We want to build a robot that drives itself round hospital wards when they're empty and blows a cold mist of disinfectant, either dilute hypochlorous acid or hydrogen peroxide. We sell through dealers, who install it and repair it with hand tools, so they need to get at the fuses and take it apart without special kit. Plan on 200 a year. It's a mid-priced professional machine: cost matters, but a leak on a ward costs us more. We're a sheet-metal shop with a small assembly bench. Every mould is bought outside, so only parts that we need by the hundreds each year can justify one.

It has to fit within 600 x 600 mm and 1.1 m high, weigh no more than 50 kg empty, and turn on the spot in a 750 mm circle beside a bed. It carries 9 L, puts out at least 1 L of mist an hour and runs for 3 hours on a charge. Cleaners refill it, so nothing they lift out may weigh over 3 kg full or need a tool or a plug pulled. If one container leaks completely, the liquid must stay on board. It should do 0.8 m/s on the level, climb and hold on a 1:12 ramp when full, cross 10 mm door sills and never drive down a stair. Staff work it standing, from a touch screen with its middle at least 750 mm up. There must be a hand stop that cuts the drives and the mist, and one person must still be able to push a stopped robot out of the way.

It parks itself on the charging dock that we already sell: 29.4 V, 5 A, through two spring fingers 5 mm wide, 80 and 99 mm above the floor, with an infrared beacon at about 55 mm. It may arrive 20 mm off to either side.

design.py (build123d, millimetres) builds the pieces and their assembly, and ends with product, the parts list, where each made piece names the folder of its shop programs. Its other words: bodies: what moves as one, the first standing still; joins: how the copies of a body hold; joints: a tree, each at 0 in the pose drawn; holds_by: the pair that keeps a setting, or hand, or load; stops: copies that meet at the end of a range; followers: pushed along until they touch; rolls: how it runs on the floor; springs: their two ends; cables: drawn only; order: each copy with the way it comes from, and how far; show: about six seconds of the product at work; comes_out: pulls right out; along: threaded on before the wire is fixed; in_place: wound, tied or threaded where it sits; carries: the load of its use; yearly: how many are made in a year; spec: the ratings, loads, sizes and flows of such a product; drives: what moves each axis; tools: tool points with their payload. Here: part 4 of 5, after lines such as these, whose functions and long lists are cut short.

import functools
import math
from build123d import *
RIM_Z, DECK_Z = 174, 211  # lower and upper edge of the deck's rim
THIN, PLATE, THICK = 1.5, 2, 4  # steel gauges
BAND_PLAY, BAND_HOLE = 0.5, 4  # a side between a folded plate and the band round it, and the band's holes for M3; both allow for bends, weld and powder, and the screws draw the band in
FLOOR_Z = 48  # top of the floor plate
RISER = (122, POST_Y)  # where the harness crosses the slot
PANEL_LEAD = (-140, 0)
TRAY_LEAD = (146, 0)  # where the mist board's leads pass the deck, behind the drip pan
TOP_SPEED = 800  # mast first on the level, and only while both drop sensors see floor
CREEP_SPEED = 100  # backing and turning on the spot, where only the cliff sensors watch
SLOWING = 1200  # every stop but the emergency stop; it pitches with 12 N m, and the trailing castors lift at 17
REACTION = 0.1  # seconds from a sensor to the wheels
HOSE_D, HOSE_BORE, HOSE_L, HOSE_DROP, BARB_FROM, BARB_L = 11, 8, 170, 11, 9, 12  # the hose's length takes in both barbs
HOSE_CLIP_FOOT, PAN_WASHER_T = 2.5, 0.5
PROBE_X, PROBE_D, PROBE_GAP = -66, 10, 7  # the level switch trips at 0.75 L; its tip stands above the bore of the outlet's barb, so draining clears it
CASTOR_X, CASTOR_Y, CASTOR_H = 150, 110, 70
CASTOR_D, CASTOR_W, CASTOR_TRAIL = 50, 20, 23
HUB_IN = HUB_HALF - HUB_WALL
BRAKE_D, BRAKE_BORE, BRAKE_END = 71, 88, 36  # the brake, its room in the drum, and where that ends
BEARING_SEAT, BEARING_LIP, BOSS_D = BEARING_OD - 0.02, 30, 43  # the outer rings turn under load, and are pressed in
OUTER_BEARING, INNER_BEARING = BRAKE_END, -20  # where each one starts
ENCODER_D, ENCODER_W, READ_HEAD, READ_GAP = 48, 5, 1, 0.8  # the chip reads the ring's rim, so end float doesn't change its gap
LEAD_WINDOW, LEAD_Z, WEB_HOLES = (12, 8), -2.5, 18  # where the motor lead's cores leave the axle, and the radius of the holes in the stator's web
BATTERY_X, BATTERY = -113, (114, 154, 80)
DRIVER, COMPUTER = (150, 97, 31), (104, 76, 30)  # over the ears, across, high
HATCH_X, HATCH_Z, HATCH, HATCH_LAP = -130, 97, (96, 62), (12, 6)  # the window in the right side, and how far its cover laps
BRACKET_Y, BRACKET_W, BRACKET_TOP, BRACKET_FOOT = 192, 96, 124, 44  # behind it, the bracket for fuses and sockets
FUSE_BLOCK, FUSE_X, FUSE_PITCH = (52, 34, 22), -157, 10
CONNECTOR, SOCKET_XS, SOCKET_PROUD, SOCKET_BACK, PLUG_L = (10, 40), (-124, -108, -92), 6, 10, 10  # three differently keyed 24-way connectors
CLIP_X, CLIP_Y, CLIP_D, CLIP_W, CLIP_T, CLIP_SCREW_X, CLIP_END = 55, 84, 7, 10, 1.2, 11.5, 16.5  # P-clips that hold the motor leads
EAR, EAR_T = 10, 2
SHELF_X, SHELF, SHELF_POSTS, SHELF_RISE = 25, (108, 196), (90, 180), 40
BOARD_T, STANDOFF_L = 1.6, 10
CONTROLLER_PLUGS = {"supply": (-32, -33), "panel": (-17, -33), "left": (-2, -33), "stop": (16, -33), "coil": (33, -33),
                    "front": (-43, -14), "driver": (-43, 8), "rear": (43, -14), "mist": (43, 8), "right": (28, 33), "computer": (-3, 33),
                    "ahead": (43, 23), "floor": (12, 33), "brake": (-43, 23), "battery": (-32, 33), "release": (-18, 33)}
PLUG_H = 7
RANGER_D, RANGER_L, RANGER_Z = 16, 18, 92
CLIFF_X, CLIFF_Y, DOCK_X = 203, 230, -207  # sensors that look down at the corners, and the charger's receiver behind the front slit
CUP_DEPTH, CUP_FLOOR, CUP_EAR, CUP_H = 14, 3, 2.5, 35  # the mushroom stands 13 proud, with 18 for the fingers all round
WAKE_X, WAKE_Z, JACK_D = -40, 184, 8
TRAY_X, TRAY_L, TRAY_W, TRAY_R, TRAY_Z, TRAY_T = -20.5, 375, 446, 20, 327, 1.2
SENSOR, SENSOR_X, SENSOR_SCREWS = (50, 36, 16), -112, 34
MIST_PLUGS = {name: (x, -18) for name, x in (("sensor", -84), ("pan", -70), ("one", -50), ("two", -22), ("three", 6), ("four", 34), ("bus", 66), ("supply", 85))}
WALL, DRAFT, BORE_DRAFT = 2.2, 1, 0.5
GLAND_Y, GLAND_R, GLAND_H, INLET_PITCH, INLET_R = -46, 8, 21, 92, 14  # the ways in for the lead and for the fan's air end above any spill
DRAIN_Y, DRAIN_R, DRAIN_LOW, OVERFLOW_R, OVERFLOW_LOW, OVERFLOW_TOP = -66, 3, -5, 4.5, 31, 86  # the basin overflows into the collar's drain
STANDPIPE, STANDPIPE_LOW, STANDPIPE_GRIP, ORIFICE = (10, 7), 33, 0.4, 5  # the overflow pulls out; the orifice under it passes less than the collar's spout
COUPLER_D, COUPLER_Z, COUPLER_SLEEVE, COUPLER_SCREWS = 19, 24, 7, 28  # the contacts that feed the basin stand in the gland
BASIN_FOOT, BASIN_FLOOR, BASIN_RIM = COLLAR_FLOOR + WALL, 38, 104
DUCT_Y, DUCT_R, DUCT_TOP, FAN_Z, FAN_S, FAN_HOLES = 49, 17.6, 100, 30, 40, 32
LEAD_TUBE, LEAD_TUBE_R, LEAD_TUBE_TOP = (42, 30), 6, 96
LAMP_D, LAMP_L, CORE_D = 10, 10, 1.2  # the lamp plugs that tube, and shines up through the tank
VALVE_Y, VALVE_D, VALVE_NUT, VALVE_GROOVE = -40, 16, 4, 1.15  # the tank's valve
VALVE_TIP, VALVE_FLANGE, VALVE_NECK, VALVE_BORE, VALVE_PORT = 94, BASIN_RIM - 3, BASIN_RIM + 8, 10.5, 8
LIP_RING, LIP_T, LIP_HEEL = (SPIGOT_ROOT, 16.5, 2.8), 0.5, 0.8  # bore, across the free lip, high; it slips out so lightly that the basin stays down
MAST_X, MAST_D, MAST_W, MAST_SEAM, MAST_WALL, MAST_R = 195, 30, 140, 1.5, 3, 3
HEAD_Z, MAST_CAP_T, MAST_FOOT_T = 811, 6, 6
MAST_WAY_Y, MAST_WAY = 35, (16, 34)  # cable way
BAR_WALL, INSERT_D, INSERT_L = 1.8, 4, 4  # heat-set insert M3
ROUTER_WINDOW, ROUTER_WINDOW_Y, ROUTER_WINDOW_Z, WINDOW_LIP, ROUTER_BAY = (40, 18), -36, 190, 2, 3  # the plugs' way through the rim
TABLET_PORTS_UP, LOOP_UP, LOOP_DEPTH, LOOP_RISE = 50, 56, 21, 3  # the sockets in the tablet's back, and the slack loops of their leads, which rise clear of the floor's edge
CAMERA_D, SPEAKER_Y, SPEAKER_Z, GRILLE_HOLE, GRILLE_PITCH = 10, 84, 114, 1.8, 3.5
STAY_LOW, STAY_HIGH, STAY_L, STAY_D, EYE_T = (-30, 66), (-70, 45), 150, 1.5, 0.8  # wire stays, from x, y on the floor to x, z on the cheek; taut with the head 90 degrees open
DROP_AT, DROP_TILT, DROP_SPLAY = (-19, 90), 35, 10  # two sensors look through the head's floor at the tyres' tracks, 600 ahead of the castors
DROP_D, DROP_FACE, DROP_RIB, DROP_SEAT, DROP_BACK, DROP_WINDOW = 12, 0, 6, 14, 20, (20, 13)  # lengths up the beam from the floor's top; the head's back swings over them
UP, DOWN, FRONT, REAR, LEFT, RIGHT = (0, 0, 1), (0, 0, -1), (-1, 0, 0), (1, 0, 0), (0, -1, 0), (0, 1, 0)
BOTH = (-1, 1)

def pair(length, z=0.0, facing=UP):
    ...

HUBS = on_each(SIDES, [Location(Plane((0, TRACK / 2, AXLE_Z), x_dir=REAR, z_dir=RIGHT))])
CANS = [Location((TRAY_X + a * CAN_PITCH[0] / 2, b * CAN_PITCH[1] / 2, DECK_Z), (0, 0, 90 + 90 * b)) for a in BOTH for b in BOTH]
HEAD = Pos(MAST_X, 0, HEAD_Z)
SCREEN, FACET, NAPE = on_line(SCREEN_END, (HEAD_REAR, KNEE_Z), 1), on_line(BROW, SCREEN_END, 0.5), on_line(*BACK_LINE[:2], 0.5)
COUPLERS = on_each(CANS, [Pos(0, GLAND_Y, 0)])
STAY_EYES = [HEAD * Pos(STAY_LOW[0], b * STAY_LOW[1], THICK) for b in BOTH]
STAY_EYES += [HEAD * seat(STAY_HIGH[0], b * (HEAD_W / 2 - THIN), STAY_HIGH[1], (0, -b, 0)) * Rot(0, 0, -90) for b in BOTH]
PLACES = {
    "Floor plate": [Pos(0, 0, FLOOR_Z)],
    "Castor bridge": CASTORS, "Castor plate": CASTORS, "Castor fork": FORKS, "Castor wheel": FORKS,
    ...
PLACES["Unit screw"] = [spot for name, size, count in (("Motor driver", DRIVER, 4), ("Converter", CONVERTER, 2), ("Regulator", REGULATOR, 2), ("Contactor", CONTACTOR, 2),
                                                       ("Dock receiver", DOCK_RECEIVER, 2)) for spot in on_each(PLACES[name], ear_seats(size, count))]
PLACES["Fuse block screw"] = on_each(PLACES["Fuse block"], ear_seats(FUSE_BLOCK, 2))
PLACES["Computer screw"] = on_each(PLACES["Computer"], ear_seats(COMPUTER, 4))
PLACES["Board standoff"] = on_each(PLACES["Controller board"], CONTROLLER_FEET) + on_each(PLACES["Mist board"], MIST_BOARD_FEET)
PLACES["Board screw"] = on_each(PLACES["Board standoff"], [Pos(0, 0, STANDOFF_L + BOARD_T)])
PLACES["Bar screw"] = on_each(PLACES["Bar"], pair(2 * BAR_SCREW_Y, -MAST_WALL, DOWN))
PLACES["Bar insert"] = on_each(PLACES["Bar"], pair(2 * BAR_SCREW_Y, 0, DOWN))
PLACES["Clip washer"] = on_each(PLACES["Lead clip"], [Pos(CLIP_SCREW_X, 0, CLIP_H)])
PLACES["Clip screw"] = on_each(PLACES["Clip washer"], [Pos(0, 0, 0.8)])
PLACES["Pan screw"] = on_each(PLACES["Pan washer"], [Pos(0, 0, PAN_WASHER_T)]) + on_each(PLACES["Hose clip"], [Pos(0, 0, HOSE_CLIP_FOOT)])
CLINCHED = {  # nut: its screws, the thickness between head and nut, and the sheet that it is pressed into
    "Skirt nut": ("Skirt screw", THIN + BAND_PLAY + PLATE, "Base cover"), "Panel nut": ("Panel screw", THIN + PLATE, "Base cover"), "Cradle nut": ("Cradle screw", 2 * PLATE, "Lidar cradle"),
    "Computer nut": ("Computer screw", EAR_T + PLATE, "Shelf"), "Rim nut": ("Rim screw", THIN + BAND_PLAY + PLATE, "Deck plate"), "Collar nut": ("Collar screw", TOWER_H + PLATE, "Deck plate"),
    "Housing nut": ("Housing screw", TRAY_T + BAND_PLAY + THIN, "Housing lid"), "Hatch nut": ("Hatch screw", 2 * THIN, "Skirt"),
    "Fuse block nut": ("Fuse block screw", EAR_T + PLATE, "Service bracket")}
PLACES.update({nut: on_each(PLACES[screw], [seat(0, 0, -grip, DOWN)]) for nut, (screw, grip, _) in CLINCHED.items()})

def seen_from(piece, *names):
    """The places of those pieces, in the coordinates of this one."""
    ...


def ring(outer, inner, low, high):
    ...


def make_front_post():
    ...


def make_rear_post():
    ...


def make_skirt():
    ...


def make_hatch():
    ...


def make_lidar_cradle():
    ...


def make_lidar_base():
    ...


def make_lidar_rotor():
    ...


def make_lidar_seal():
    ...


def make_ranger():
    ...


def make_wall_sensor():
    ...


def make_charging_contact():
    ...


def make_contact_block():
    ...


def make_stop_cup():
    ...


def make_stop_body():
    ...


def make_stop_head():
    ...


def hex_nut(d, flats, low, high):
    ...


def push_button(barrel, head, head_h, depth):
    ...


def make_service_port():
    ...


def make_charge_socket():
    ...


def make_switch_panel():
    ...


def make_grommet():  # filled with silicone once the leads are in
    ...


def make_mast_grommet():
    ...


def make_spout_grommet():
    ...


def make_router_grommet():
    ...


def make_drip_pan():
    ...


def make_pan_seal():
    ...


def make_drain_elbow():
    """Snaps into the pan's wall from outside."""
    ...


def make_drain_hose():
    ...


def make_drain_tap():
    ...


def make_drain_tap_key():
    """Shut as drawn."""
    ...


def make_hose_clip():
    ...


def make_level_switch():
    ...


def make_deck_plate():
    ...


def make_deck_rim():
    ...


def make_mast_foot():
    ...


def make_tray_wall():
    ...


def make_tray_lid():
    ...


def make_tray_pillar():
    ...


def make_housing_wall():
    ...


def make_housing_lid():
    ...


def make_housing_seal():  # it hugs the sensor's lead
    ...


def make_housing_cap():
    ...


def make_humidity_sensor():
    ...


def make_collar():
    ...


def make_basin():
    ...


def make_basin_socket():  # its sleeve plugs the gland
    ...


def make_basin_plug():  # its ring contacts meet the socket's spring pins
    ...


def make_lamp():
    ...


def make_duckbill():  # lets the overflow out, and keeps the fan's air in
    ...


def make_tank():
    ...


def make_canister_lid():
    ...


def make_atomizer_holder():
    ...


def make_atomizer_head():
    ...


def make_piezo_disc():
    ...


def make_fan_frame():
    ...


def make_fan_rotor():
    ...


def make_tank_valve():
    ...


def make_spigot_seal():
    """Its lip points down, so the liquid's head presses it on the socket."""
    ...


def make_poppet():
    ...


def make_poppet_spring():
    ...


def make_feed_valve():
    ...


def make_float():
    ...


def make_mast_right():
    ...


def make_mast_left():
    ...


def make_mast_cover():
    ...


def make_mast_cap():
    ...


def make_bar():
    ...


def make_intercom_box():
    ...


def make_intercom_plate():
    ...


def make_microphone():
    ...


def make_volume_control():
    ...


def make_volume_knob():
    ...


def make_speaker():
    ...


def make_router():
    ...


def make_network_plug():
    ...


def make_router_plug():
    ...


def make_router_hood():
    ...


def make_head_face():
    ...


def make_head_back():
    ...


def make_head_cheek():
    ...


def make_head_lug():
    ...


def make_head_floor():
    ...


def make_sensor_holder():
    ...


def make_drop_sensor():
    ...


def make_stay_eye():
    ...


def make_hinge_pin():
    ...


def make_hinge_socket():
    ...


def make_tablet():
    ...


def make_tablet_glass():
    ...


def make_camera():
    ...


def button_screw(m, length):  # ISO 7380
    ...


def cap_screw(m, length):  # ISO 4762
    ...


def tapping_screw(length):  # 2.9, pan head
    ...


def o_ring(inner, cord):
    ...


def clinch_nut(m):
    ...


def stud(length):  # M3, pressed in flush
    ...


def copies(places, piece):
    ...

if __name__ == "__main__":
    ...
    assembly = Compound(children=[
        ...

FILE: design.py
        *copies("Skirt", make_skirt()),  # Skirt
        *copies("Skirt screw", button_screw(3, 6)),  # Skirt screw
        *copies("Skirt nut", clinch_nut(3)),  # Skirt nut
        *copies("Hatch", make_hatch()),  # Hatch
        *copies("Hatch screw", button_screw(3, 6)),  # Hatch screw
        *copies("Hatch nut", clinch_nut(3)),  # Hatch nut
        *copies("Lidar", make_lidar_cradle()),  # Lidar cradle
        *copies("Cradle screw", button_screw(3, 6)),  # Cradle screw
        *copies("Cradle nut", clinch_nut(3)),  # Cradle nut
        *copies("Lidar", make_lidar_base()),  # Lidar base
        *copies("Lidar", make_lidar_rotor()),  # Lidar rotor
        *copies("Lidar screw", button_screw(3, 6)),  # Lidar screw
        *copies("Lidar seal", make_lidar_seal()),  # Lidar seal
        *copies("Ranger", make_ranger()),  # Ranger
        *copies("Wall sensor", make_wall_sensor()),  # Wall sensor
        *copies("Contact block", make_contact_block()),  # Contact block
        *copies("Charging contact", make_charging_contact()),  # Charging contact
        *copies("Contact screw", cap_screw(3, 10)),  # Contact screw
        *copies("Block stud", stud(18)),  # Block stud
        *copies("Block nut", hex_nut(3, 5.5, 0, 2.4)),  # Block nut
        *copies("Stop cup", make_stop_cup()),  # Stop cup
        *copies("Cup screw", button_screw(3, 6)),  # Cup screw
        *copies("Stop", make_stop_body()),  # Stop button body
        *copies("Stop", make_stop_head()),  # Stop button head
        *copies("Stop", hex_nut(16, 19, -CUP_FLOOR - 4, -CUP_FLOOR)),  # Stop button nut
        *copies("Switch panel", make_switch_panel()),  # Switch panel
        *copies("Panel screw", button_screw(3, 6)),  # Panel screw
        *copies("Panel nut", clinch_nut(3)),  # Panel nut
        *copies("Power button", push_button(19, 22, 2, 30)),  # Power button
        *copies("Power button", hex_nut(19, 22, -THIN - 3, -THIN)),  # Power button nut
        *copies("Small button", push_button(12, 14, 1.5, 18)),  # Small button
        *copies("Small button", hex_nut(12, 14, -THIN - 2.5, -THIN)),  # Small button nut
        *copies("Service port", make_service_port()),  # Service port
        *copies("Charge socket", make_charge_socket()),  # Charge socket
        *copies("Charge socket", hex_nut(JACK_D, 10, -THIN - 2, -THIN)),  # Charge socket nut
        *copies("Grommet", make_grommet()),  # Grommet
        *copies("Spout grommet", make_spout_grommet()),  # Spout grommet
        *copies("Drip pan", make_drip_pan()),  # Drip pan
        *copies("Drip pan", make_pan_seal()),  # Pan seal
        *copies("Pan washer", ring(7, 3.2, 0, PAN_WASHER_T)),  # Pan washer
        *copies("Pan screw", button_screw(3, 10)),  # Pan screw
        *copies("Pan nut", clinch_nut(3)),  # Pan nut
        *copies("Level switch", make_level_switch()),  # Level switch
        *copies("Level switch", hex_nut(PROBE_D, 13, -PLATE - 3, -PLATE)),  # Level switch nut
        *copies("Drain elbow", make_drain_elbow()),  # Drain elbow
        *copies("Drain elbow", make_drain_hose()),  # Drain hose
        *copies("Drain tap", make_drain_tap()),  # Drain tap
        *copies("Drain tap", make_drain_tap_key()),  # Drain tap key
        *copies("Hose clip", make_hose_clip()),  # Hose clip
        *copies("Front post", make_front_post()),  # Front post
        *copies("Rear post", make_rear_post()),  # Rear post
        *copies("Post screw", cap_screw(6, 80)),  # Post screw
        *copies("Deck plate", make_deck_plate()),  # Deck plate
        *copies("Deck rim", make_deck_rim()),  # Deck rim
        *copies("Rim screw", button_screw(3, 6)),  # Rim screw
        *copies("Rim nut", clinch_nut(3)),  # Rim nut
        *copies("Mast foot", make_mast_foot()),  # Mast foot
        *copies("Foot screw", button_screw(4, 8)),  # Foot screw
        *copies("Mast", make_mast_left()),  # Mast left
        *copies("Mast", make_mast_right()),  # Mast right
        *copies("Mast bottom screw", cap_screw(6, 25)),  # Mast bottom screw
        *copies("Mast", make_mast_cover()),  # Mast cover
        *copies("Mast cover screw", button_screw(3, 6)),  # Mast cover screw
        *copies("Mast cap", make_mast_cap()),  # Mast cap
        *copies("Mast top screw", button_screw(6, 25)),  # Mast top screw
        *copies("Bar", make_bar()),  # Bar
        *copies("Bar insert", ring(INSERT_D, 3, -INSERT_L, 0)),  # Bar insert
        *copies("Bar screw", button_screw(3, 6)),  # Bar screw
        *copies("Intercom box", make_intercom_box()),  # Intercom box
        *copies("Mast grommet", make_mast_grommet()),  # Mast grommet
        *copies("Intercom plate", make_intercom_plate()),  # Intercom plate
        *copies("Intercom plate screw", tapping_screw(9.5)),  # Intercom plate screw
        *copies("Microphone", make_microphone()),  # Microphone
        *copies("Intercom screw", button_screw(3, 6)),  # Intercom screw
        *copies("Volume control", make_volume_control()),  # Volume control
        *copies("Volume control", hex_nut(7, 10, 2, 4)),  # Volume control nut
        *copies("Volume control", make_volume_knob()),  # Volume knob
        *copies("Speaker", make_speaker()),  # Speaker
        *copies("Router", make_router()),  # Router
        *copies("Router screw", button_screw(4, 10)),  # Router screw
        *copies("Router grommet", make_router_grommet()),  # Router grommet
        *copies("Network plug", make_network_plug()),  # Network plug
        *copies("Router plug", make_router_plug()),  # Router plug
        *copies("Router", make_router_hood()),  # Router hood
        *copies("Hood screw", button_screw(4, 8)),  # Hood screw
        *copies("Tray pillar", make_tray_pillar()),  # Tray pillar
        *copies("Tray wall", make_tray_wall()),  # Tray wall
        *copies("Tray lid", make_tray_lid()),  # Tray lid
        *copies("Tray screw", button_screw(4, 10)),  # Tray screw
        *copies("Tray lid", make_housing_wall()),  # Housing wall
        *copies("Housing lid", make_housing_lid()),  # Housing lid
        *copies("Housing lid", make_housing_seal()),  # Housing seal
        *copies("Housing cap", make_housing_cap()),  # Housing cap
        *copies("Housing screw", button_screw(3, 6)),  # Housing screw
        *copies("Housing nut", clinch_nut(3)),  # Housing nut
        *copies("Humidity sensor", make_humidity_sensor()),  # Humidity sensor
        *copies("Sensor screw", button_screw(3, 8)),  # Sensor screw
        *copies(CANS, make_collar()),  # Collar
        *copies("Collar screw", button_screw(4, 25)),  # Collar screw
        *copies("Collar nut", clinch_nut(4)),  # Collar nut
        *copies(CANS, make_basin()),  # Basin
        *copies("Lamp", make_lamp()),  # Lamp
        *copies("Duckbill", make_duckbill()),  # Duckbill
        *copies("Standpipe", ring(*STANDPIPE, STANDPIPE_LOW, OVERFLOW_TOP)),  # Standpipe
        *copies(COUPLERS, make_basin_socket()),  # Basin socket
        *copies(COUPLERS, make_basin_plug()),  # Basin plug
        *copies("Basin plug screw", tapping_screw(9.5)),  # Basin plug screw
        *copies("Atomizer seal", o_ring(32, 2.5)),  # Atomizer seal
        *copies(CANS, make_atomizer_holder()),  # Atomizer holder
        *copies(CANS, make_atomizer_head()),  # Atomizer head
        *copies(CANS, make_piezo_disc()),  # Piezo disc
        *copies("Atomizer screw", tapping_screw(9.5)),  # Atomizer screw
        *copies("Fan", make_fan_frame()),  # Fan frame
        *copies("Fan", make_fan_rotor()),  # Fan rotor
        *copies("Fan screw", tapping_screw(16)),  # Fan screw
        *copies(CANS, make_tank()),  # Tank
        *copies("Feed valve", make_tank_valve()),  # Tank valve
        *copies("Feed valve", hex_nut(VALVE_D, 20, BASIN_RIM + WALL, BASIN_RIM + WALL + VALVE_NUT)),  # Tank valve nut
        *copies("Feed valve", make_poppet()),  # Poppet
        *copies("Poppet spring", make_poppet_spring()),  # Poppet spring
        *copies("Valve seal", o_ring(18, 1.5)),  # Valve seal
        *copies("Spigot seal", make_spigot_seal()),  # Spigot seal
        *copies("Feed valve", make_feed_valve()),  # Feed valve
        *copies("Feed valve", make_float()),  # Float
        *copies("Feed valve screw", tapping_screw(9.5)),  # Feed valve screw
        *copies(CANS, make_canister_lid()),  # Canister lid
        *copies("Head", make_head_floor()),  # Head floor
        *copies("Sensor holder", make_sensor_holder()),  # Sensor holder
        *copies("Holder screw", button_screw(3, 6)),  # Holder screw
        *copies("Drop sensor", make_drop_sensor()),  # Drop sensor
        *copies("Release button", push_button(12, 14, 1.5, 18)),  # Release button
        *copies("Release button", hex_nut(12, 14, -THICK - 2.5, -THICK)),  # Release button nut
        *copies("Head", make_head_face()),  # Head face
        *copies("Head cheek", make_head_cheek()),  # Head cheek
        *copies("Head lug", make_head_lug()),  # Head lug
        *copies("Head", make_head_back()),  # Head back
        *copies("Back screw", button_screw(3, 6)),  # Back screw
        *copies("Head lock screw", button_screw(3, 8)),  # Head lock screw
        *copies("Hinge", make_hinge_pin()),  # Hinge pin
        *copies("Hinge", make_hinge_socket()),  # Hinge socket
        *copies("Stay eye", make_stay_eye()),  # Stay eye
        *copies("Stay screw", button_screw(3, 6)),  # Stay screw
        *copies("Stay stud", stud(8)),  # Stay stud
        *copies("Stay nut", hex_nut(3, 5.5, 0, 2.4)),  # Stay nut
        *copies("Tablet stud", stud(8)),  # Tablet stud
        *copies("Tablet", make_tablet()),  # Tablet

        *copies("Tablet", make_tablet_glass()),  # Tablet glass
        *copies("Tablet nut", hex_nut(3, 5.5, 0, 2.4)),  # Tablet nut
        *copies("Camera", make_camera()),  # Camera
        *copies("Camera", hex_nut(CAMERA_D, 13, -THIN - 2.5, -THIN)),  # Camera nut
    ])


# ================================================================ the product
WHITE, PLASTIC, HEAD_GREY = "#eef0ea paint", "#f1f2f4 plastic", "#ccd1d1 paint"
SIDE_NAMES = ("left", "right")
CORNER_NAMES = ("front left", "front right", "rear left", "rear right")


def made(name, material, finish):
    return {name: {"folder": name.lower().replace(" ", "_"), "material": material, "finish": finish}}


def unit(what, material, finish, grams, *threads, **more):
    return {"bought": what, "material": material, "finish": finish, "grams": grams, **({"threads": list(threads)} if threads else {}), **more}


def thread(d, pitch, start, end, male=False, at=Pos()):
    return {"male": male, "d": d, "pitch": pitch, "from": list((at * Pos(0, 0, start)).position), "to": list((at * Pos(0, 0, end)).position)}


def some(name, *numbers):
    return [f"{name}-{k}" for k in numbers or range(1, len(PLACES[name]) + 1)]


def share(name, k, each):
    """The copies that belong to the k-th wheel, castor or canister."""
    return some(name, *range((k - 1) * each + 1, k * each + 1))


def nth(k, *names):
    return [f"{name}-{k}" for name in names]


def point(place, x=0.0, y=0.0, z=0.0):
    return [round(v, 3) for v in (place * Pos(x, y, z)).position]


def way_of(place, sign=1):
    return [round(sign * v, 6) + 0.0 for v in Plane(place).z_dir]


def put(names, way=UP, travel=60):
    return {"put": [names] if isinstance(names, str) else names, "from": list(way), "travel": travel}


def drive_in(name, numbers=None, travel=25, places=None, sign=1):
    """Steps for screws, nuts and panel parts: each comes along its own axis."""
    ways = {}
    for k in numbers or range(1, len(PLACES[places or name]) + 1):
        ways.setdefault(tuple(way_of(PLACES[places or name][k - 1], sign)), []).append(f"{name}-{k}")
    return [put(names, way, travel) for way, names in ways.items()]


def group(name, *steps):
    return {"group": name, "steps": list(steps)}


def span(k, each):
    return range((k - 1) * each + 1, k * each + 1)


def wheel_steps(k):
    out, inward = way_of(HUBS[k - 1]), way_of(HUBS[k - 1], -1)
    return [
        group(f"stator {k}", put(f"Axle-{k}"), put(nth(k, "Key", "Lead sleeve"), UP, 20), put(nth(k, "Stator", "Hall board"), out, 70), put(nth(k, "Brake", "Brake disc"), out, 40)),
        group(f"hub cover {k}", put(f"Hub cover-{k}"), put(nth(2 * k, "Bearing inner ring", "Bearing outer ring"), out, 25), put(f"Encoder ring-{k}", out, 25)),
        group(f"wheel {k}", put(f"Hub drum-{k}"), put(share("Brake pin", k, 3), out, 25), put(nth(2 * k - 1, "Bearing inner ring", "Bearing outer ring"), inward, 80),
              put(f"Magnet ring-{k}", inward), put(f"Tyre-{k}", inward, 70), put(f"@stator {k}", inward, 90), put(f"@hub cover {k}", inward, 70), *drive_in("Hub screw", span(k, 6))),
        group(f"drive {k}", put(f"Carrier-{k}"), *drive_in("Bush", span(k, 2), 70), *drive_in("Bush circlip", span(k, 4), 15), put(f"Wheel guard-{k}", out), *drive_in("Guard screw", span(k, 2), 70),
              put(f"@wheel {k}", DOWN, 120), put(f"Axle cap-{k}", DOWN), *drive_in("Cap screw", span(k, 2), 30)),
        put(f"@drive {k}", UP, 160), put(share("Spring", k, 2)),
        group(f"yoke {k}", put(f"Spring yoke-{k}"), *drive_in("Spring peg", span(k, 2)), put(f"Buffer-{k}", DOWN, 20), *drive_in("Buffer screw", [k])),
        put(f"@yoke {k}"), *drive_in("Guide washer", span(k + 2, 2)), *drive_in("Guide top screw", span(k, 2)),
    ]


def canister_steps(k):
    return [
        group(f"atomizer {k}", put(nth(k, "Atomizer holder", "Atomizer head", "Piezo disc")), put(f"Atomizer seal-{k}", UP, 40)),
        group(f"basin {k}", put(f"Basin-{k}"), put(f"Lamp-{k}", UP, 25), put(f"Duckbill-{k}", DOWN, 35),
              put(f"@atomizer {k}", DOWN, 70), *drive_in("Atomizer screw", span(k, 4), 40),
              put(nth(k, "Fan frame", "Fan rotor"), DOWN, 40), *drive_in("Fan screw", span(k, 2), 40), put(nth(k, "Feed valve", "Float"), UP, 70), *drive_in("Feed valve screw", span(k, 2), 70),
              put(f"Basin plug-{k}", DOWN, 40), *drive_in("Basin plug screw", span(k, 2), 40), put(f"Standpipe-{k}", UP, 80)),
        group(f"valve {k}", put(nth(k, "Tank valve", "Poppet", "Poppet spring")), put(f"Valve seal-{k}", UP, 20), put(f"Spigot seal-{k}", DOWN, 10)),
        group(f"tank {k}", put(f"Tank-{k}"), put(f"@valve {k}", DOWN, 35), put(f"Tank valve nut-{k}", UP, 220)),
        put(f"Basin socket-{k}", UP, 170), put(f"@basin {k}", UP, 170), put(f"@tank {k}", UP, 120), put(f"Canister lid-{k}", UP, 80),
    ]


def cable(d, points, finish="black rubber", bodies=None):
    """A lead along these corners, bent at a little over three diameters' radius."""
    points, bodies = [Vector(p) for p in points], bodies or ["frame"] * len(points)
    ways = [(b - a).normalized() for a, b in zip(points, points[1:])]
    stops = [(bodies[0], points[0], ways[0])]
    for body, corner, before, after in zip(bodies[1:], points[1:], ways, ways[1:]):
        back = 3.3 * d * math.tan(math.radians(before.get_angle(after)) / 2)
        stops += [(body, corner - before * back, before), (body, corner + after * back, after)] if back > 0.5 else [(body, corner, after)]
    stops.append((bodies[-1], points[-1], ways[-1]))
    return {"d": d, "finish": finish, "through": [[body, [round(v, 2) for v in p], [round(v, 4) for v in way]] for body, p, way in stops]}


def fan_lead(b):
    """One core, from the atomizer module to the fan."""
    x, y, z = 30 - b * 0.7, 2 + b * 0.7, FAN_Z - 6
    return [(22, y, z), (x, y, z), (x, DUCT_Y - b * 0.7, z), (FAN_S / 2, DUCT_Y - b * 0.7, z)]


def lamp_lead(b):
    """One core, from the module up the tube to the lamp."""
    x, y, z = LEAD_TUBE[0] - b * 0.7, -2 + b * 0.7, FAN_Z - 6
    return [(22, y, z), (x, y, z), (x, LEAD_TUBE[1], z), (x, LEAD_TUBE[1], LEAD_TUBE_TOP - LAMP_L)]


def canister_lead(can, name, a, b):
    """From the mist board down to the deck, under the collar and up to its socket."""
    x, low = TRAY_X + a * 20, DECK_Z + 1.8
    return cable(3.5, [*mist_plug(name, 30), (x, b * 8, TRAY_Z + 18), (x, b * 22, low), (can.position.X, b * 22, low), point(can, 0, GLAND_Y, low - DECK_Z), point(can, 0, GLAND_Y, GLAND_H - COUPLER_SLEEVE)])


def motor_cores(hub, body):
    """Out of the lead's sheath and through the axle's window: sensors, three phases and brake."""
    ways = [(2.8, [(0, -1.6, INNER_BEARING), (0, -1.6, LEAD_Z - 0.7), (0, -22, LEAD_Z - 0.7)]),
            *[(2, [(x, 0.7, INNER_BEARING), (x, 0.7, LEAD_Z + 1.8), (x, -22, LEAD_Z + 1.8)]) for x in (-2.1, 0, 2.1)],
            (2, [(0, 2.6, INNER_BEARING), (0, 2.6, LEAD_Z + 4), (0, -WEB_HOLES, LEAD_Z + 4), (0, -WEB_HOLES, HUB_IN)])]
    return [cable(d, [point(hub, *p) for p in way], bodies=[body] * len(way)) for d, way in ways]


def way_at(column, row):
    """x and z of one of the six columns and three rows in which the leads meet the three connectors."""
    return SOCKET_XS[column // 2] + 2.5 * BOTH[column % 2], HATCH_Z + 10 * (1 - row)


def from_plug(column, row, y):
    """A lead of the body: out of its plug, over the bracket, and inward under the cover as far as y."""
    (x, z), out, top = way_at(column, row), BRACKET_Y + 27 + 7 * row, BRACKET_TOP + 4.5 + 6 * row
    return [(x, BRACKET_Y + SOCKET_PROUD + PLUG_L, z), (x, out, z), (x, out, top), (x, y, top)]


def from_socket(column, row, *turns):
    """A lead of the chassis: out of its socket's back, then at that level to each x or y in turn."""
    x, z = way_at(column, row)
    points = [(x, BRACKET_Y - PLATE - SOCKET_BACK, z)]
    for k, to in enumerate(turns):
        points.append((to, points[-1][1], z) if k % 2 else (points[-1][0], to, z))
    return points


def from_fuses(z):
    """Out of the fuse block's side and round the bracket."""
    x, y = FUSE_X - FUSE_BLOCK[1] / 2, BRACKET_Y + FUSE_BLOCK[2] / 2
    return [(x, y, z), (x - 22, y, z), (x - 22, 172, z), (x - 2, 142, z)]


def from_cliff(k, dx):
    return [point(PLACES["Cliff sensor"][k], dx, 0, -RANGER_L), point(PLACES["Cliff sensor"][k], dx, 0, -RANGER_L - 16)]


def from_drop(k, dx):
    """Out of the inboard side of a drop sensor's cap, under the stay and clear of the swinging back."""
    return [point(DROPS[k], dx, -BOTH[k] * (DROP_D / 2 + out), (DROP_SEAT + DROP_BACK) / 2) for out in (1.3, 13)]


def into_tablet(y):
    """Out of the mast and round a slack loop under the tablet, which pays out as the head swings open."""
    loop = [(y, LOOP_UP + y, -LOOP_DEPTH), (-y, LOOP_UP + y, -LOOP_DEPTH), (-y, TABLET_PORTS_UP, -LOOP_DEPTH), (-y, TABLET_PORTS_UP, 0)]
    return [point(HEAD, 0, y, THICK + LOOP_RISE), *[point(TABLET_BACK, *corner) for corner in loop]]


def stay_wire(k, b):
    """Slack, as the head is shut."""
    slack = [(-10, STAY_LOW[1], 6), (-10, STAY_LOW[1] + 8, 14), (-54, STAY_LOW[1] + 8, 38), (STAY_HIGH[0], 110, 26), (STAY_HIGH[0], 129, 26)]
    return cable(STAY_D, [point(STAY_EYES[k], 12, 0, 1.5), *[point(HEAD, x, b * y, z) for x, y, z in slack], point(STAY_EYES[k + 2], 12, 0, 1.5)], "stainless steel")


def plug(name, rise):
    """From a plug of the controller board straight up to that height."""
    top = point(PLACES["Controller board"][0], *CONTROLLER_PLUGS[name], BOARD_T + PLUG_H)
    return [top, (*top[:2], rise)]


def mist_plug(name, drop):
    mouth = point(PLACES["Mist board"][0], *MIST_PLUGS[name], BOARD_T + PLUG_H)
    return [mouth, (*mouth[:2], mouth[2] - drop)]


def sensor_link(first, second, out=12):
    """The bus lead from the back of one skirt sensor to the next."""
    return cable(3, [point(first, 0, -3, -RANGER_L), point(first, 0, -3, -RANGER_L - out), point(second, 0, 3, -RANGER_L - out), point(second, 0, 3, -RANGER_L)])


def into(sensor, out=30):
    return [point(sensor, 0, 3, -RANGER_L - out), point(sensor, 0, 3, -RANGER_L)]


def up_the_riser(dx, dy, low, high):
    return [(RISER[0] + dx, RISER[1] + dy, low), (RISER[0] + dx, RISER[1] + dy, high)]


def up_behind_panel(dx, dy, low, high):
    return [(PANEL_LEAD[0] + dx, PANEL_LEAD[1] + dy, low), (PANEL_LEAD[0] + dx, PANEL_LEAD[1] + dy, high)]


def into_housing(dy, low, x):
    """Up through the deck, along the middle of the tray, and up into the centre housing at x."""
    return [(TRAY_LEAD[0], dy, low), (TRAY_LEAD[0], dy, DECK_Z + 60), (x, dy, DECK_Z + 60), (x, dy, TRAY_Z + 18)]


def stopping_way(speed):
    return speed * REACTION + speed ** 2 / (2 * SLOWING)


# A stair's edge is seen 600 ahead of the leading castors, and it stops in 350; when it creeps, 30 ahead at least, and it stops in 14.
LOOK_AHEAD = MAST_X + DROP_AT[0] + (HEAD_Z + THICK) * math.tan(math.radians(DROP_TILT)) * math.cos(math.radians(DROP_SPLAY))
assert stopping_way(TOP_SPEED) < LOOK_AHEAD - CASTOR_X - CASTOR_TRAIL and stopping_way(CREEP_SPEED) < CLIFF_X - CASTOR_X - CASTOR_TRAIL

RANGERS, WALLS = PLACES["Ranger"], PLACES["Wall sensor"]
IN_CLIP = FLOOR_Z + CLIP_T + CLIP_D / 2
COMPUTER_SIDE, BATTERY_SIDE = SHELF_X - COMPUTER[0] / 2 + EAR, BATTERY[1] / 2
TABLET_BACK = HEAD * SCREEN * Pos(0, 0, -THIN - 8)
DROPS, MAST_LEAD_TOP = PLACES["Drop sensor"], (MAST_X, MAST_WAY_Y + 11, HEAD_Z - 4)
ROUTER_FORK = (166, 0, ROUTER_WINDOW_Z)  # where the router's lead parts for its two plugs
MOTOR, FAN = "outrunner hub motor kit 94 x 22, 24 V 150 W, 5 N m rated, 12 N m peak, 27 slots, Hall sensors and an interpolating read head", "fan with brushless motor 40 x 40 x 10, 24 V 1.2 W, 11 m3/h"
CASTOR, LIDAR = "swivel castor, top plate 60 x 60, 50 x 20 rubber, 40 kg", "2D laser scanner 76 x 41, 360 degrees, 12 m, 5 V 2 W, with its motor and encoder"
ATOMIZER = "ultrasonic atomizer module 24 V 24 W, 1.7 MHz, 20 mm disc, 300 mL/h, with oscillator, O-ring groove, level probe with open-collector output, and outlets for fan and lamp"
VALVE, TANK_VALVE = "float feed valve, central seat 3, stem-guided float with a silicone pad, with a socket 16 and a pin for a tank's valve", "self-closing tank valve M16 x 1 with nut, silicone poppet, stainless spring 1 N"
STOP_BUTTON = "short emergency stop switch, bush M16 with a flat, mushroom 30, twist release, two NC contacts"
BRAKE = f"spring-applied brake {BRAKE_D} x {BRAKE_END - HUB_IN}, keyed bore 17 H7, 4 N m, lifted by 24 V 15 W and held by 12 V, outer-driven disc"
RELEASE_BUTTON, LEVEL_SWITCH = "stainless push-to-make switch, bush M12, 36 V 3 A", "optical level switch M10, 5 V, open collector"
TAP = "PP plug tap, quarter turn, bore 6, barb for hose 8"
POWER_BUTTON, SMALL_BUTTON = "latching stainless power switch, bush M19, two poles 5 A", "stainless tactile switch, bush M12, 2 A"
RUN = 500
CASTOR_RUN = round(math.degrees(2 * RUN / CASTOR_D))
SOCKET, VOLUME = "DC charge socket 5.5 x 2.5, M8, 30 V 5 A", "volume potentiometer 16 mm, 10 k, with nut and silvered push-on knob"
TABLET, CAMERA = "open-frame touch tablet 214 x 102, 12 V 8 W, with audio amplifier and microphone input", "USB panel camera M10, 5 V 1 W"
HINGE = "miniature weld-on flag hinge, barrel 5 x 30, lift-off"
SCREWS = {  # those of the wheels, suspension, pillars and mast go in with medium threadlocker
    "ISO7380 M3x6": ("Computer screw", "Board screw", "Skirt screw", "Cradle screw", "Lidar screw", "Panel screw", "Rim screw", "Mast cover screw", "Intercom screw",
                     "Housing screw", "Back screw", "Bar screw", "Hatch screw", "Stay screw", "Holder screw", "Cup screw"),
    "ISO7380 M3x10": ("Pan screw",), "ISO7089 M3": ("Pan washer",),
    "ISO7380 M3x8": ("Head lock screw", "Sensor screw"), "ISO7380 M4x6": ("Strap screw", "Unit screw", "Bracket screw"), "ISO7380 M4x10": ("Shelf screw", "Router screw", "Tray screw"),
    "ISO7380 M4x8": ("Bridge screw", "Guard screw", "Clip screw", "Foot screw", "Hood screw", "Buffer screw", "Fuse block screw"), "ISO7380 M4x25": ("Collar screw",), "ISO7089 M4": ("Clip washer",),
    "CLINCH M3": ("Skirt nut", "Panel nut", "Cradle nut", "Computer nut", "Rim nut", "Housing nut", "Hatch nut", "Pan nut"), "CLINCH M4": ("Collar nut", "Fuse block nut"), "ISO7040 M6": ("Castor nut",),
    "ISO7380 M5x12": ("Guide foot screw", "Guide top screw"), "ISO7380 M6x14": ("Castor screw",), "ISO4762 M6x8": ("Spring peg",), "ISO2338 4x12": ("Brake pin",),
    "ISO7380 M6x16": ("Pillar screw",), "ISO7380 M6x25": ("Mast top screw",), "ISO7380 M5x16": ("Cap screw",),
    "ISO4762 M3x10": ("Hub screw", "Contact screw"), "ISO4762 M6x80": ("Post screw",), "ISO4762 M6x25": ("Mast bottom screw",),
    "TAPPING 2.9x9.5": ("Atomizer screw", "Feed valve screw", "Intercom plate screw", "Basin plug screw"), "TAPPING 2.9x16": ("Fan screw",),
    "ISO4032 M3": ("Block nut", "Tablet nut", "Stay nut"), "STUD M3x18": ("Block stud",), "STUD M3x8": ("Tablet stud", "Stay stud"), "STANDOFF M3x10": ("Board standoff",),
    "BEARING 6003": ("Bearing inner ring", "Bearing outer ring"),
}

product = {
    "name": "Hospital disinfection spray robot",
    "yearly": 200,
    "pieces": {
        **made("Floor plate", "mild steel S235", "black paint"), **made("Castor bridge", "mild steel S235", "black paint"),
        **made("Pillar", "aluminium 6061-T6", "aluminium"), **made("Front post", "stainless steel 303", "stainless steel"), **made("Rear post", "stainless steel 303", "stainless steel"),
        **made("Guide", "hardened shaft steel", "bright steel"), **made("Spring", "spring steel", "blackened steel"), **made("Spring yoke", "mild steel S235", "black paint"),
        **made("Carrier", "aluminium 6061-T6", "aluminium"), **made("Axle cap", "steel C45", "zinc steel"), **made("Axle", "steel C45", "blackened steel"),
        **made("Wheel guard", "steel DC01", "#55575a paint"),
        **made("Hub drum", "aluminium 6061-T6", "#58585a paint"), **made("Hub cover", "aluminium 6061-T6", "#58585a paint"),
        **made("Battery pad", "foam", "black"), **made("Battery strap", "steel DC01", "black paint"), **made("Shelf", "steel DC01", "zinc steel"),
        **made("Controller board", "FR4", "green"), **made("Mist board", "FR4", "green"),
        **made("Base cover", "steel DC01", "#55575a paint"), **made("Skirt", "steel DC01", WHITE), **made("Lidar cradle", "steel DC01", "black paint"),
        **made("Contact block", "acetal (POM)", "white plastic"), **made("Charging contact", "brass C360", "nickel"), **made("Stop cup", "ABS", "yellow plastic"),
        **made("Switch panel", "steel DC01", WHITE), **made("Deck plate", "steel DC01", WHITE), **made("Deck rim", "steel DC01", WHITE),
        **made("Mast foot", "mild steel S235", "black paint"), **made("Mast left", "aluminium 6063-T6", "polished aluminium"), **made("Mast right", "aluminium 6063-T6", "polished aluminium"),
        **made("Mast cover", "aluminium 5052-H32", "#f6f6f4 paint"), **made("Mast cap", "aluminium 6061-T6", "aluminium"), **made("Bar", "ABS", "black plastic"),
        **made("Intercom plate", "ABS", "#d9dae4 plastic"), **made("Router hood", "steel DC01", WHITE),
        **made("Tray pillar", "aluminium 6061-T6", "aluminium"), **made("Tray wall", "steel DC01", WHITE), **made("Tray lid", "steel DC01", WHITE),
        **made("Housing wall", "steel DC01", WHITE), **made("Housing lid", "steel DC01", WHITE),
        **made("Collar", "PP", PLASTIC), **made("Basin", "PP", PLASTIC), **made("Tank", "PP", PLASTIC), **made("Canister lid", "PP", "#d3dfde plastic"),
        **made("Head floor", "mild steel S235", HEAD_GREY), **made("Head face", "steel DC01", HEAD_GREY), **made("Head cheek", "steel DC01", HEAD_GREY),
        **made("Head lug", "steel DC01", HEAD_GREY), **made("Head back", "steel DC01", HEAD_GREY),
        **made("Service bracket", "steel DC01", "zinc steel"), **made("Hatch", "steel DC01", WHITE), **made("Intercom box", "ABS", "#d9dae4 plastic"),
        **made("Housing cap", "steel DC01", WHITE), **made("Housing seal", "rubber EPDM", "light grey rubber"), **made("Lidar seal", "rubber EPDM", "black rubber"),
        **made("Drip pan", "PP", "black plastic"), **made("Pan seal", "rubber EPDM", "black rubber"), **made("Sensor holder", "ABS", "black plastic"),
        **{name: {"bought": size, "finish": HEAD_GREY if size == "STUD M3x8" else WHITE if name == "Block stud" else "stainless steel"} for size, names in SCREWS.items() for name in names},
        "Bar insert": {"bought": "INSERT M3x4", "finish": "brass"}, "Lead clip": unit("nylon P-clip 7 mm, 10 wide, M4, black", "pa6", "black plastic", 0.7, flexible=True),
        "Guide washer": unit("large or penny washer ISO7093 M5, 15 x 1", "zinc steel", "zinc steel", 1.2),
        "Castor plate": unit(CASTOR, "zinc steel", "zinc steel", 86), "Castor fork": unit(CASTOR, "zinc steel", "blackened steel", 93), "Castor wheel": unit(CASTOR, "rubber", "#4a4a4c rubber", 33),
        "Droop stop": unit("rubber stop washer 22 x 13 x 4", "rubber", "black rubber", 1.3),
        "Buffer": unit("rubber end stop 15 x 15, one tapped hole M4", "rubber", "black rubber", 5, thread(4, 0.7, 0, -5)),
        "Bush": unit("linear ball bush 12 x 21 x 57, long, 657 N", "bearing steel", "bright steel", 80),
        "Bush circlip": unit("shaft circlip DIN 471 21 x 1.2, groove 20 x 1.3", "spring steel", "blackened steel", 1.5, flexible=True),
        "Key": unit("parallel key DIN6885 A 5 x 5 x 25, steel C45", "steel C45", "bright steel", 4.7),
        "Lead sleeve": unit("silicone cable sleeve, bore 9, wall 0.7, 8 long", "silicone", "black rubber", 0.2),
        "Stator": unit(MOTOR, "electrical steel and copper", "copper", 640), "Hall board": unit(MOTOR, "FR4", "green", 12), "Magnet ring": unit(MOTOR, "steel and NdFeB", "nickel", 260),
        "Brake": unit(BRAKE, "steel and copper", "blackened steel", 370), "Brake disc": unit(BRAKE, "friction lining on steel", "dark grey", 25),
        "Encoder ring": unit(f"magnetic encoder ring {ENCODER_D} x {BOSS_D} x {ENCODER_W}, 76 poles of 2 mm on its rim", "bonded ferrite", "dark grey plastic", 7),
        "Tyre": unit("solid tyre 150 x 50 for a 6 inch hub wheel", "rubber", "#444446 rubber", 400),
        "Battery": unit("lithium battery pack 25.2 V 27.5 Ah, 693 Wh, of 35 cells 21700, 40 A, with protection board, thermistor, switch input, an unswitched fused 3 A outlet, and a fused one-way charge port with a sense lead", "lithium cells in a sleeve", "blue plastic", 3100),
        "Motor driver": unit("dual hub servo driver 24 V, 2 x 15 A, 30 A peak, RS485", "aluminium", "black paint", 430),
        "Converter": unit("DC converter 18-36 V to 12 V 5 A", "aluminium", "aluminium", 130), "Contactor": unit("DC contactor 24 V coil 2 W, two poles 60 A", "PBT-GF30", "black plastic", 140),
        "Regulator": unit("buck-boost DC converter 18-36 V to 24 V 8 A", "aluminium", "aluminium", 280),
        "Fuse block": unit("blade fuse block 32 V: 40 A drives, 10 A regulator, 5 A converter", "PBT-GF30", "black plastic", 45),
        "Harness socket": unit("keyed 24-way panel socket, push-in, 8 A a contact", "pa6", "black plastic", 9),
        "Harness plug": unit("keyed 24-way latching plug, 8 A a contact", "pa6", "white plastic", 8),
        "Computer": unit("fanless navigation computer 12 V 12 W with inertial unit", "aluminium", "dark grey paint", 320),
        "Shelf standoff": unit("brass spacer bolt, 40 long, 7 across flats, M4 in both ends", "brass", "brass", 12.78, thread(4, 0.7, 0, 10), thread(4, 0.7, SHELF_RISE, SHELF_RISE - 10)),
        "Lidar base": unit(LIDAR, "ABS", "black plastic", 120, *[thread(3, 0.5, -PLATE, -PLATE - 6, at=spot) for spot in seen_from("Lidar", "Lidar screw")]),
        "Lidar rotor": unit(LIDAR, "PC", "chrome", 70),
        "Ranger": unit("ultrasonic ranger 16 mm, 40 kHz, 5 V, push-in rubber sleeve, bus type", "TPE", "#e2e5dd plastic", 9),
        "Wall sensor": unit("infrared wall sensor 18 mm, 5 V, push-in rubber sleeve, bus type", "TPE", "#e2e5dd plastic", 10),
        "Cliff sensor": unit("infrared cliff sensor 18 mm, 5 V, push-in rubber sleeve, bus type", "TPE", "black plastic", 10),
        "Dock receiver": unit("infrared docking receiver with two eyes, 5 V, bus type", "ABS", "black plastic", 14),
        "Stop button body": unit(STOP_BUTTON, "pa6", "black plastic", 10, thread(16, 1, -0.5, -9.5, True)), "Stop button head": unit(STOP_BUTTON, "pa6", "red plastic", 6),
        "Stop button nut": unit(STOP_BUTTON, "pa6", "grey plastic", 1.5, thread(16, 1, -CUP_FLOOR, -CUP_FLOOR - 4)),
        "Power button": unit(POWER_BUTTON, "stainless steel 304", "stainless steel", 25, thread(19, 1, 0, -12, True)),
        "Power button nut": unit(POWER_BUTTON, "nickel brass", "nickel", 4.2, thread(19, 1, -THIN, -THIN - 3)),
        "Small button": unit(SMALL_BUTTON, "stainless steel 304", "stainless steel", 8, thread(12, 0.75, 0, -12, True)),
        "Small button nut": unit(SMALL_BUTTON, "nickel brass", "nickel", 1.2, thread(12, 0.75, -THIN, -THIN - 2.5)),
        "Service port": unit("USB A panel socket, push-in", "TPE", "light grey plastic", 5),
        "Charge socket": unit(SOCKET, "pa6", "black plastic", 2, thread(JACK_D, 0.75, 0, -8, True)), "Charge socket nut": unit(SOCKET, "nickel brass", "nickel", 0.6, thread(JACK_D, 0.75, -THIN, -THIN - 2)),
        "Grommet": unit("push-in grommet with a lead-in cone, hole 25, bore 19, 2 mm sheet", "rubber", "black rubber", 2.5, flexible=True),
        "Spout grommet": unit("push-in grommet with a lead-in cone, hole 14, bore 9.5, 2 mm sheet", "rubber EPDM", "black rubber", 1.1, flexible=True),
        "Router grommet": unit("oval push-in grommet with a lead-in cone, hole 40 x 18, bore 36 x 14, 1.5 mm sheet", "rubber", "black rubber", 2, flexible=True),
        "Network plug": unit("RJ45 plug with boot", "PC", "blue plastic", 3), "Router plug": unit("DC barrel plug 5.5 x 2.1", "PVC", "black plastic", 3),
        "Mast grommet": unit("push-in grommet with a lead-in cone, hole 12, bore 9, 3 mm wall", "rubber", "black rubber", 0.8, flexible=True),
        "Drain elbow": unit("push-in drain elbow, hole 14, for hose 8", "TPE", "black plastic", 3), "Hose clip": unit("stand-off pipe clip 11 mm, screw-on", "PP", "black plastic", 1),
        "Drain tap": unit(TAP, "PP", "white plastic", 3), "Drain tap key": unit(TAP, "PP", "blue plastic", 1.2),
        "Level switch": unit(LEVEL_SWITCH, "PPSU", "white plastic", 5, thread(PROBE_D, 1, 0, -10, True)),
        "Level switch nut": unit(LEVEL_SWITCH, "PP", "white plastic", 0.2, thread(PROBE_D, 1, -PLATE, -PLATE - 3)),
        "Drain hose": unit(f"silicone hose {HOSE_BORE} x {HOSE_D}, {HOSE_L} long", "silicone", "black rubber", 9, tube=HOSE_D),
        "Standpipe": unit(f"silicone tube {STANDPIPE[1]} x {STANDPIPE[0]}, 70 Shore, {OVERFLOW_TOP - STANDPIPE_LOW} long", "silicone", "white rubber", 2.4),
        "Basin socket": unit("sealed spring-pin socket, three poles 3 A, gold, push-in rubber sleeve 16", "TPE", "black plastic", 4),
        "Basin plug": unit("flanged ring-contact plug for a spring-pin socket, three poles 3 A, gold, takes 1.5 of offset", "PBT-GF30", "black plastic", 4),
        "Drop sensor": unit("infrared time-of-flight sensor 12 mm, 2 m, 100 Hz, 5 V, push-in rubber sleeve, bus type, leads at the side", "TPE", "black plastic", 5),
        "Release button": unit(RELEASE_BUTTON, "stainless steel 304", "stainless steel", 8, thread(12, 0.75, 0, -12, True)),
        "Release button nut": unit(RELEASE_BUTTON, "nickel brass", "nickel", 1.2, thread(12, 0.75, -THICK, -THICK - 2.5)),
        "Volume control": unit(VOLUME, "zinc steel", "zinc steel", 6, thread(7, 0.75, 0, 4.5, True)), "Volume control nut": unit(VOLUME, "nickel brass", "nickel", 0.8, thread(7, 0.75, 2, 4)),
        "Volume knob": unit(VOLUME, "ABS", "aluminium", 1),
        "Speaker": unit("mylar speaker, 20 across, 8 ohm 1 W", "zinc steel", "black", 2.5),
        "Microphone": unit("electret microphone, 6 across, -42 dB", "aluminium", "aluminium", 0.2),
        "Router": unit("wireless router 12 V 4 W in a ribbed case 226 x 96 x 40", "ABS", "#38363a plastic", 420,
                       *[thread(4, 0.7, -PLATE - BAND_PLAY - THIN, -PLATE - BAND_PLAY - THIN - 8, at=spot) for spot in seen_from("Router", "Router screw")],
                       *[thread(4, 0.7, -THIN, -THIN - 8, at=spot) for spot in seen_from("Router", "Hood screw")]),
        "Humidity sensor": unit("humidity and temperature sensor 5 V in a vented case", "ABS", "white plastic", 20, *[thread(3, 0.5, 0, -6.5, at=spot) for spot in pair(SENSOR_SCREWS, 0, DOWN)]),
        "Atomizer holder": unit(ATOMIZER, "PBT-GF30", "black plastic", 28), "Atomizer head": unit(ATOMIZER, "nickel-plated brass", "nickel", 70), "Piezo disc": unit(ATOMIZER, "ceramic", "white", 3),
        "Atomizer seal": {"bought": "ORING 32x2.5", "material": "rubber FKM"},
        "Fan frame": unit(FAN, "pbt, glass-filled", "black plastic", 9.9), "Fan rotor": unit(FAN, "pbt, glass-filled", "dark grey plastic", 6.8),
        "Feed valve": unit(VALVE, "PP", "white plastic", 8), "Float": unit(VALVE, "PP", "blue plastic", 3),
        "Tank valve": unit(TANK_VALVE, "PP", "white plastic", 2.5, thread(VALVE_D, 1, BASIN_RIM, VALVE_NECK, True)),
        "Tank valve nut": unit(TANK_VALVE, "PP", "white plastic", 0.6, thread(VALVE_D, 1, BASIN_RIM + WALL, BASIN_RIM + WALL + VALVE_NUT)),
        "Poppet": unit(TANK_VALVE, "PP", "blue plastic", 0.5), "Poppet spring": unit(TANK_VALVE, "stainless steel 316", "stainless steel", 0.3),
        "Valve seal": {"bought": "ORING 18x1.5", "material": "rubber FKM"},
        "Spigot seal": unit("silicone lip ring {} x {} x {} for a tank valve in a socket 16, 50 Shore".format(*LIP_RING), "silicone", "white rubber", 0.2),
        "Lamp": unit("potted colour LED 24 V 1 W, IP68, push-in silicone sleeve 10", "silicone", "#b6f0a0 plastic", 2),
        "Duckbill": unit("silicone duckbill valve for a 12 mm stub, opens at 1 mbar", "silicone", "white rubber", 0.8),
        "Stay eye": unit(f"stainless wire lanyard {STAY_D} x {STAY_L} with two swaged eyes M3", "stainless steel 304", "stainless steel", 0.6),
        "Hinge pin": unit(HINGE, "mild steel S235", "bright steel", 5), "Hinge socket": unit(HINGE, "mild steel S235", "bright steel", 3),
        "Tablet": unit(TABLET, "ABS", "black plastic", 330), "Tablet glass": unit(TABLET, "glass", "#12308c plastic", 55),
        "Camera": unit(CAMERA, "ABS", "black plastic", 6, thread(CAMERA_D, 0.75, 0, -12, True)), "Camera nut": unit(CAMERA, "nickel brass", "nickel", 1.4, thread(CAMERA_D, 0.75, -THIN, -THIN - 2.5)),
    },
    "bodies": {
        "frame": ["Floor plate-1"],
        **{f"{side} carrier": [*nth(k, "Carrier", "Wheel guard", "Axle cap", "Axle", "Key", "Lead sleeve", "Stator", "Hall board", "Brake"), *share("Bush", k, 2), *share("Bush circlip", k, 4),
                                 *share("Cap screw", k, 2), *share("Guard screw", k, 2), *share("Bearing inner ring", k, 2)]
           for k, side in enumerate(SIDE_NAMES, 1)},
        **{f"{side} wheel": [*nth(k, "Hub drum", "Hub cover", "Tyre", "Magnet ring", "Encoder ring", "Brake disc"), *share("Brake pin", k, 3), *share("Hub screw", k, 6), *share("Bearing outer ring", k, 2)]
           for k, side in enumerate(SIDE_NAMES, 1)},
        **{f"{corner} {body}": [f"{piece}-{k}"] for k, corner in enumerate(CORNER_NAMES, 1)
           for body, piece in (("fork", "Castor fork"), ("castor", "Castor wheel"), ("fan", "Fan rotor"), ("float", "Float"), ("poppet", "Poppet"))},
        **{f"{corner} tank": nth(k, "Tank", "Canister lid", "Tank valve", "Tank valve nut", "Poppet spring", "Valve seal", "Spigot seal") for k, corner in enumerate(CORNER_NAMES, 1)},
        "lidar": ["Lidar rotor-1"], "stop button": ["Stop button head-1"], "tap key": ["Drain tap key-1"],
    },
    "joins": [
        *[[f"Brake pin-{n}", f"Hub drum-{k}", "press"] for k in (1, 2) for n in span(k, 3)],
        *[[f"Bush circlip-{n}", f"Bush-{(n + 1) // 2}", "snap"] for n in range(1, 9)],

        *[join for k in (1, 2) for join in (
            [f"Stator-{k}", f"Axle-{k}", "press"], [f"Brake-{k}", f"Axle-{k}", "press"], [f"Lead sleeve-{k}", f"Axle-{k}", "press"], [f"Stay stud-{k}", f"Head cheek-{k}", "press"],
            [f"Bearing outer ring-{2 * k - 1}", f"Hub drum-{k}", "press"], [f"Bearing outer ring-{2 * k}", f"Hub cover-{k}", "press"],
            [f"Magnet ring-{k}", f"Hub drum-{k}", "glue"], [f"Encoder ring-{k}", f"Hub cover-{k}", "glue"], [f"Tyre-{k}", f"Hub drum-{k}", "glue"],
            [f"Hinge pin-{k}", "Head floor-1", "weld"], [f"Hinge socket-{k}", "Head face-1", "weld"], [f"Head cheek-{k}", "Head face-1", "weld"],  # TIG
            [f"Block stud-{k}", "Skirt-1", "press"], [f"Service port-{k}", "Switch panel-1", "snap"], [f"Speaker-{k + 1}", "Head face-1", "glue"])],
        *[[f"Head lug-{n}", f"Head cheek-{2 - n % 2}", "weld"] for n in range(1, 9)],  # TIG
        *[[name, f"{sheet}-1", "press"] for nut, (_, _, sheet) in CLINCHED.items() for name in some(nut)],
        *[[f"Bar insert-{n}", f"Bar-{k}", "press"] for k in range(1, 5) for n in span(k, 2)],  # melted in with a hot tip
        *[[f"{name}-{k}", f"Basin-{k}", "press"] for name in ("Lamp", "Duckbill", "Standpipe") for k in range(1, 5)],
        *[join for k in range(1, 5) for join in ([f"Basin socket-{k}", f"Collar-{k}", "press"], [f"Spout grommet-{k}", "Deck plate-1", "snap"])],
        *[[name, "Deck plate-1", "press"] for name in some("Pan nut")], *[[f"Drop sensor-{k}", f"Sensor holder-{k}", "snap"] for k in (1, 2)],
        ["Drain elbow-1", "Drip pan-1", "snap"], ["Drain hose-1", "Drain elbow-1", "press"], ["Drain hose-1", "Drain tap-1", "press"],
        ["Router grommet-1", "Deck rim-1", "snap"], ["Network plug-1", "Router-1", "press"], ["Router plug-1", "Router-1", "press"],
        *[join for k in (1, 2, 3) for join in ([f"Harness socket-{k}", "Service bracket-1", "snap"], [f"Harness plug-{k}", f"Harness socket-{k}", "press"])],
        *[[name, "Floor plate-1", "snap"] for name in some("Cliff sensor")],
        ["Lidar seal-1", "Base cover-1", "glue"], ["Housing seal-1", "Housing lid-1", "glue"], ["Housing cap-1", "Housing seal-1", "glue"], ["Microphone-1", "Intercom plate-1", "glue"],
        ["Tray lid-1", "Tray wall-1", "weld"], ["Housing wall-1", "Tray lid-1", "weld"],  # TIG stitches
        *[[name, "Floor plate-1", "glue"] for name in (*some("Droop stop", 1, 2, 3, 4), "Battery pad-1")],
        *[[name, "Skirt-1", "snap"] for name in some("Ranger") + some("Wall sensor")],
        *[[name, "Head face-1", "press"] for name in some("Tablet stud")], ["Speaker-1", "Intercom plate-1", "glue"], ["Volume knob-1", "Volume control-1", "press"],
        *[[f"Board standoff-{n}", "Shelf-1" if n <= 4 else "Housing lid-1", "press"] for n in range(1, 11)],
        *[[f"Grommet-{n}", "Base cover-1" if n <= 2 else "Deck plate-1", "snap"] for n in (1, 2, 3)], *[[name, "Mast right-1", "snap"] for name in some("Mast grommet")],
        *[join for k in range(1, 5) for join in ([f"Basin-{k}", f"Collar-{k}", "rests"], [f"Canister lid-{k}", f"Tank-{k}", "rests"])],
    ],
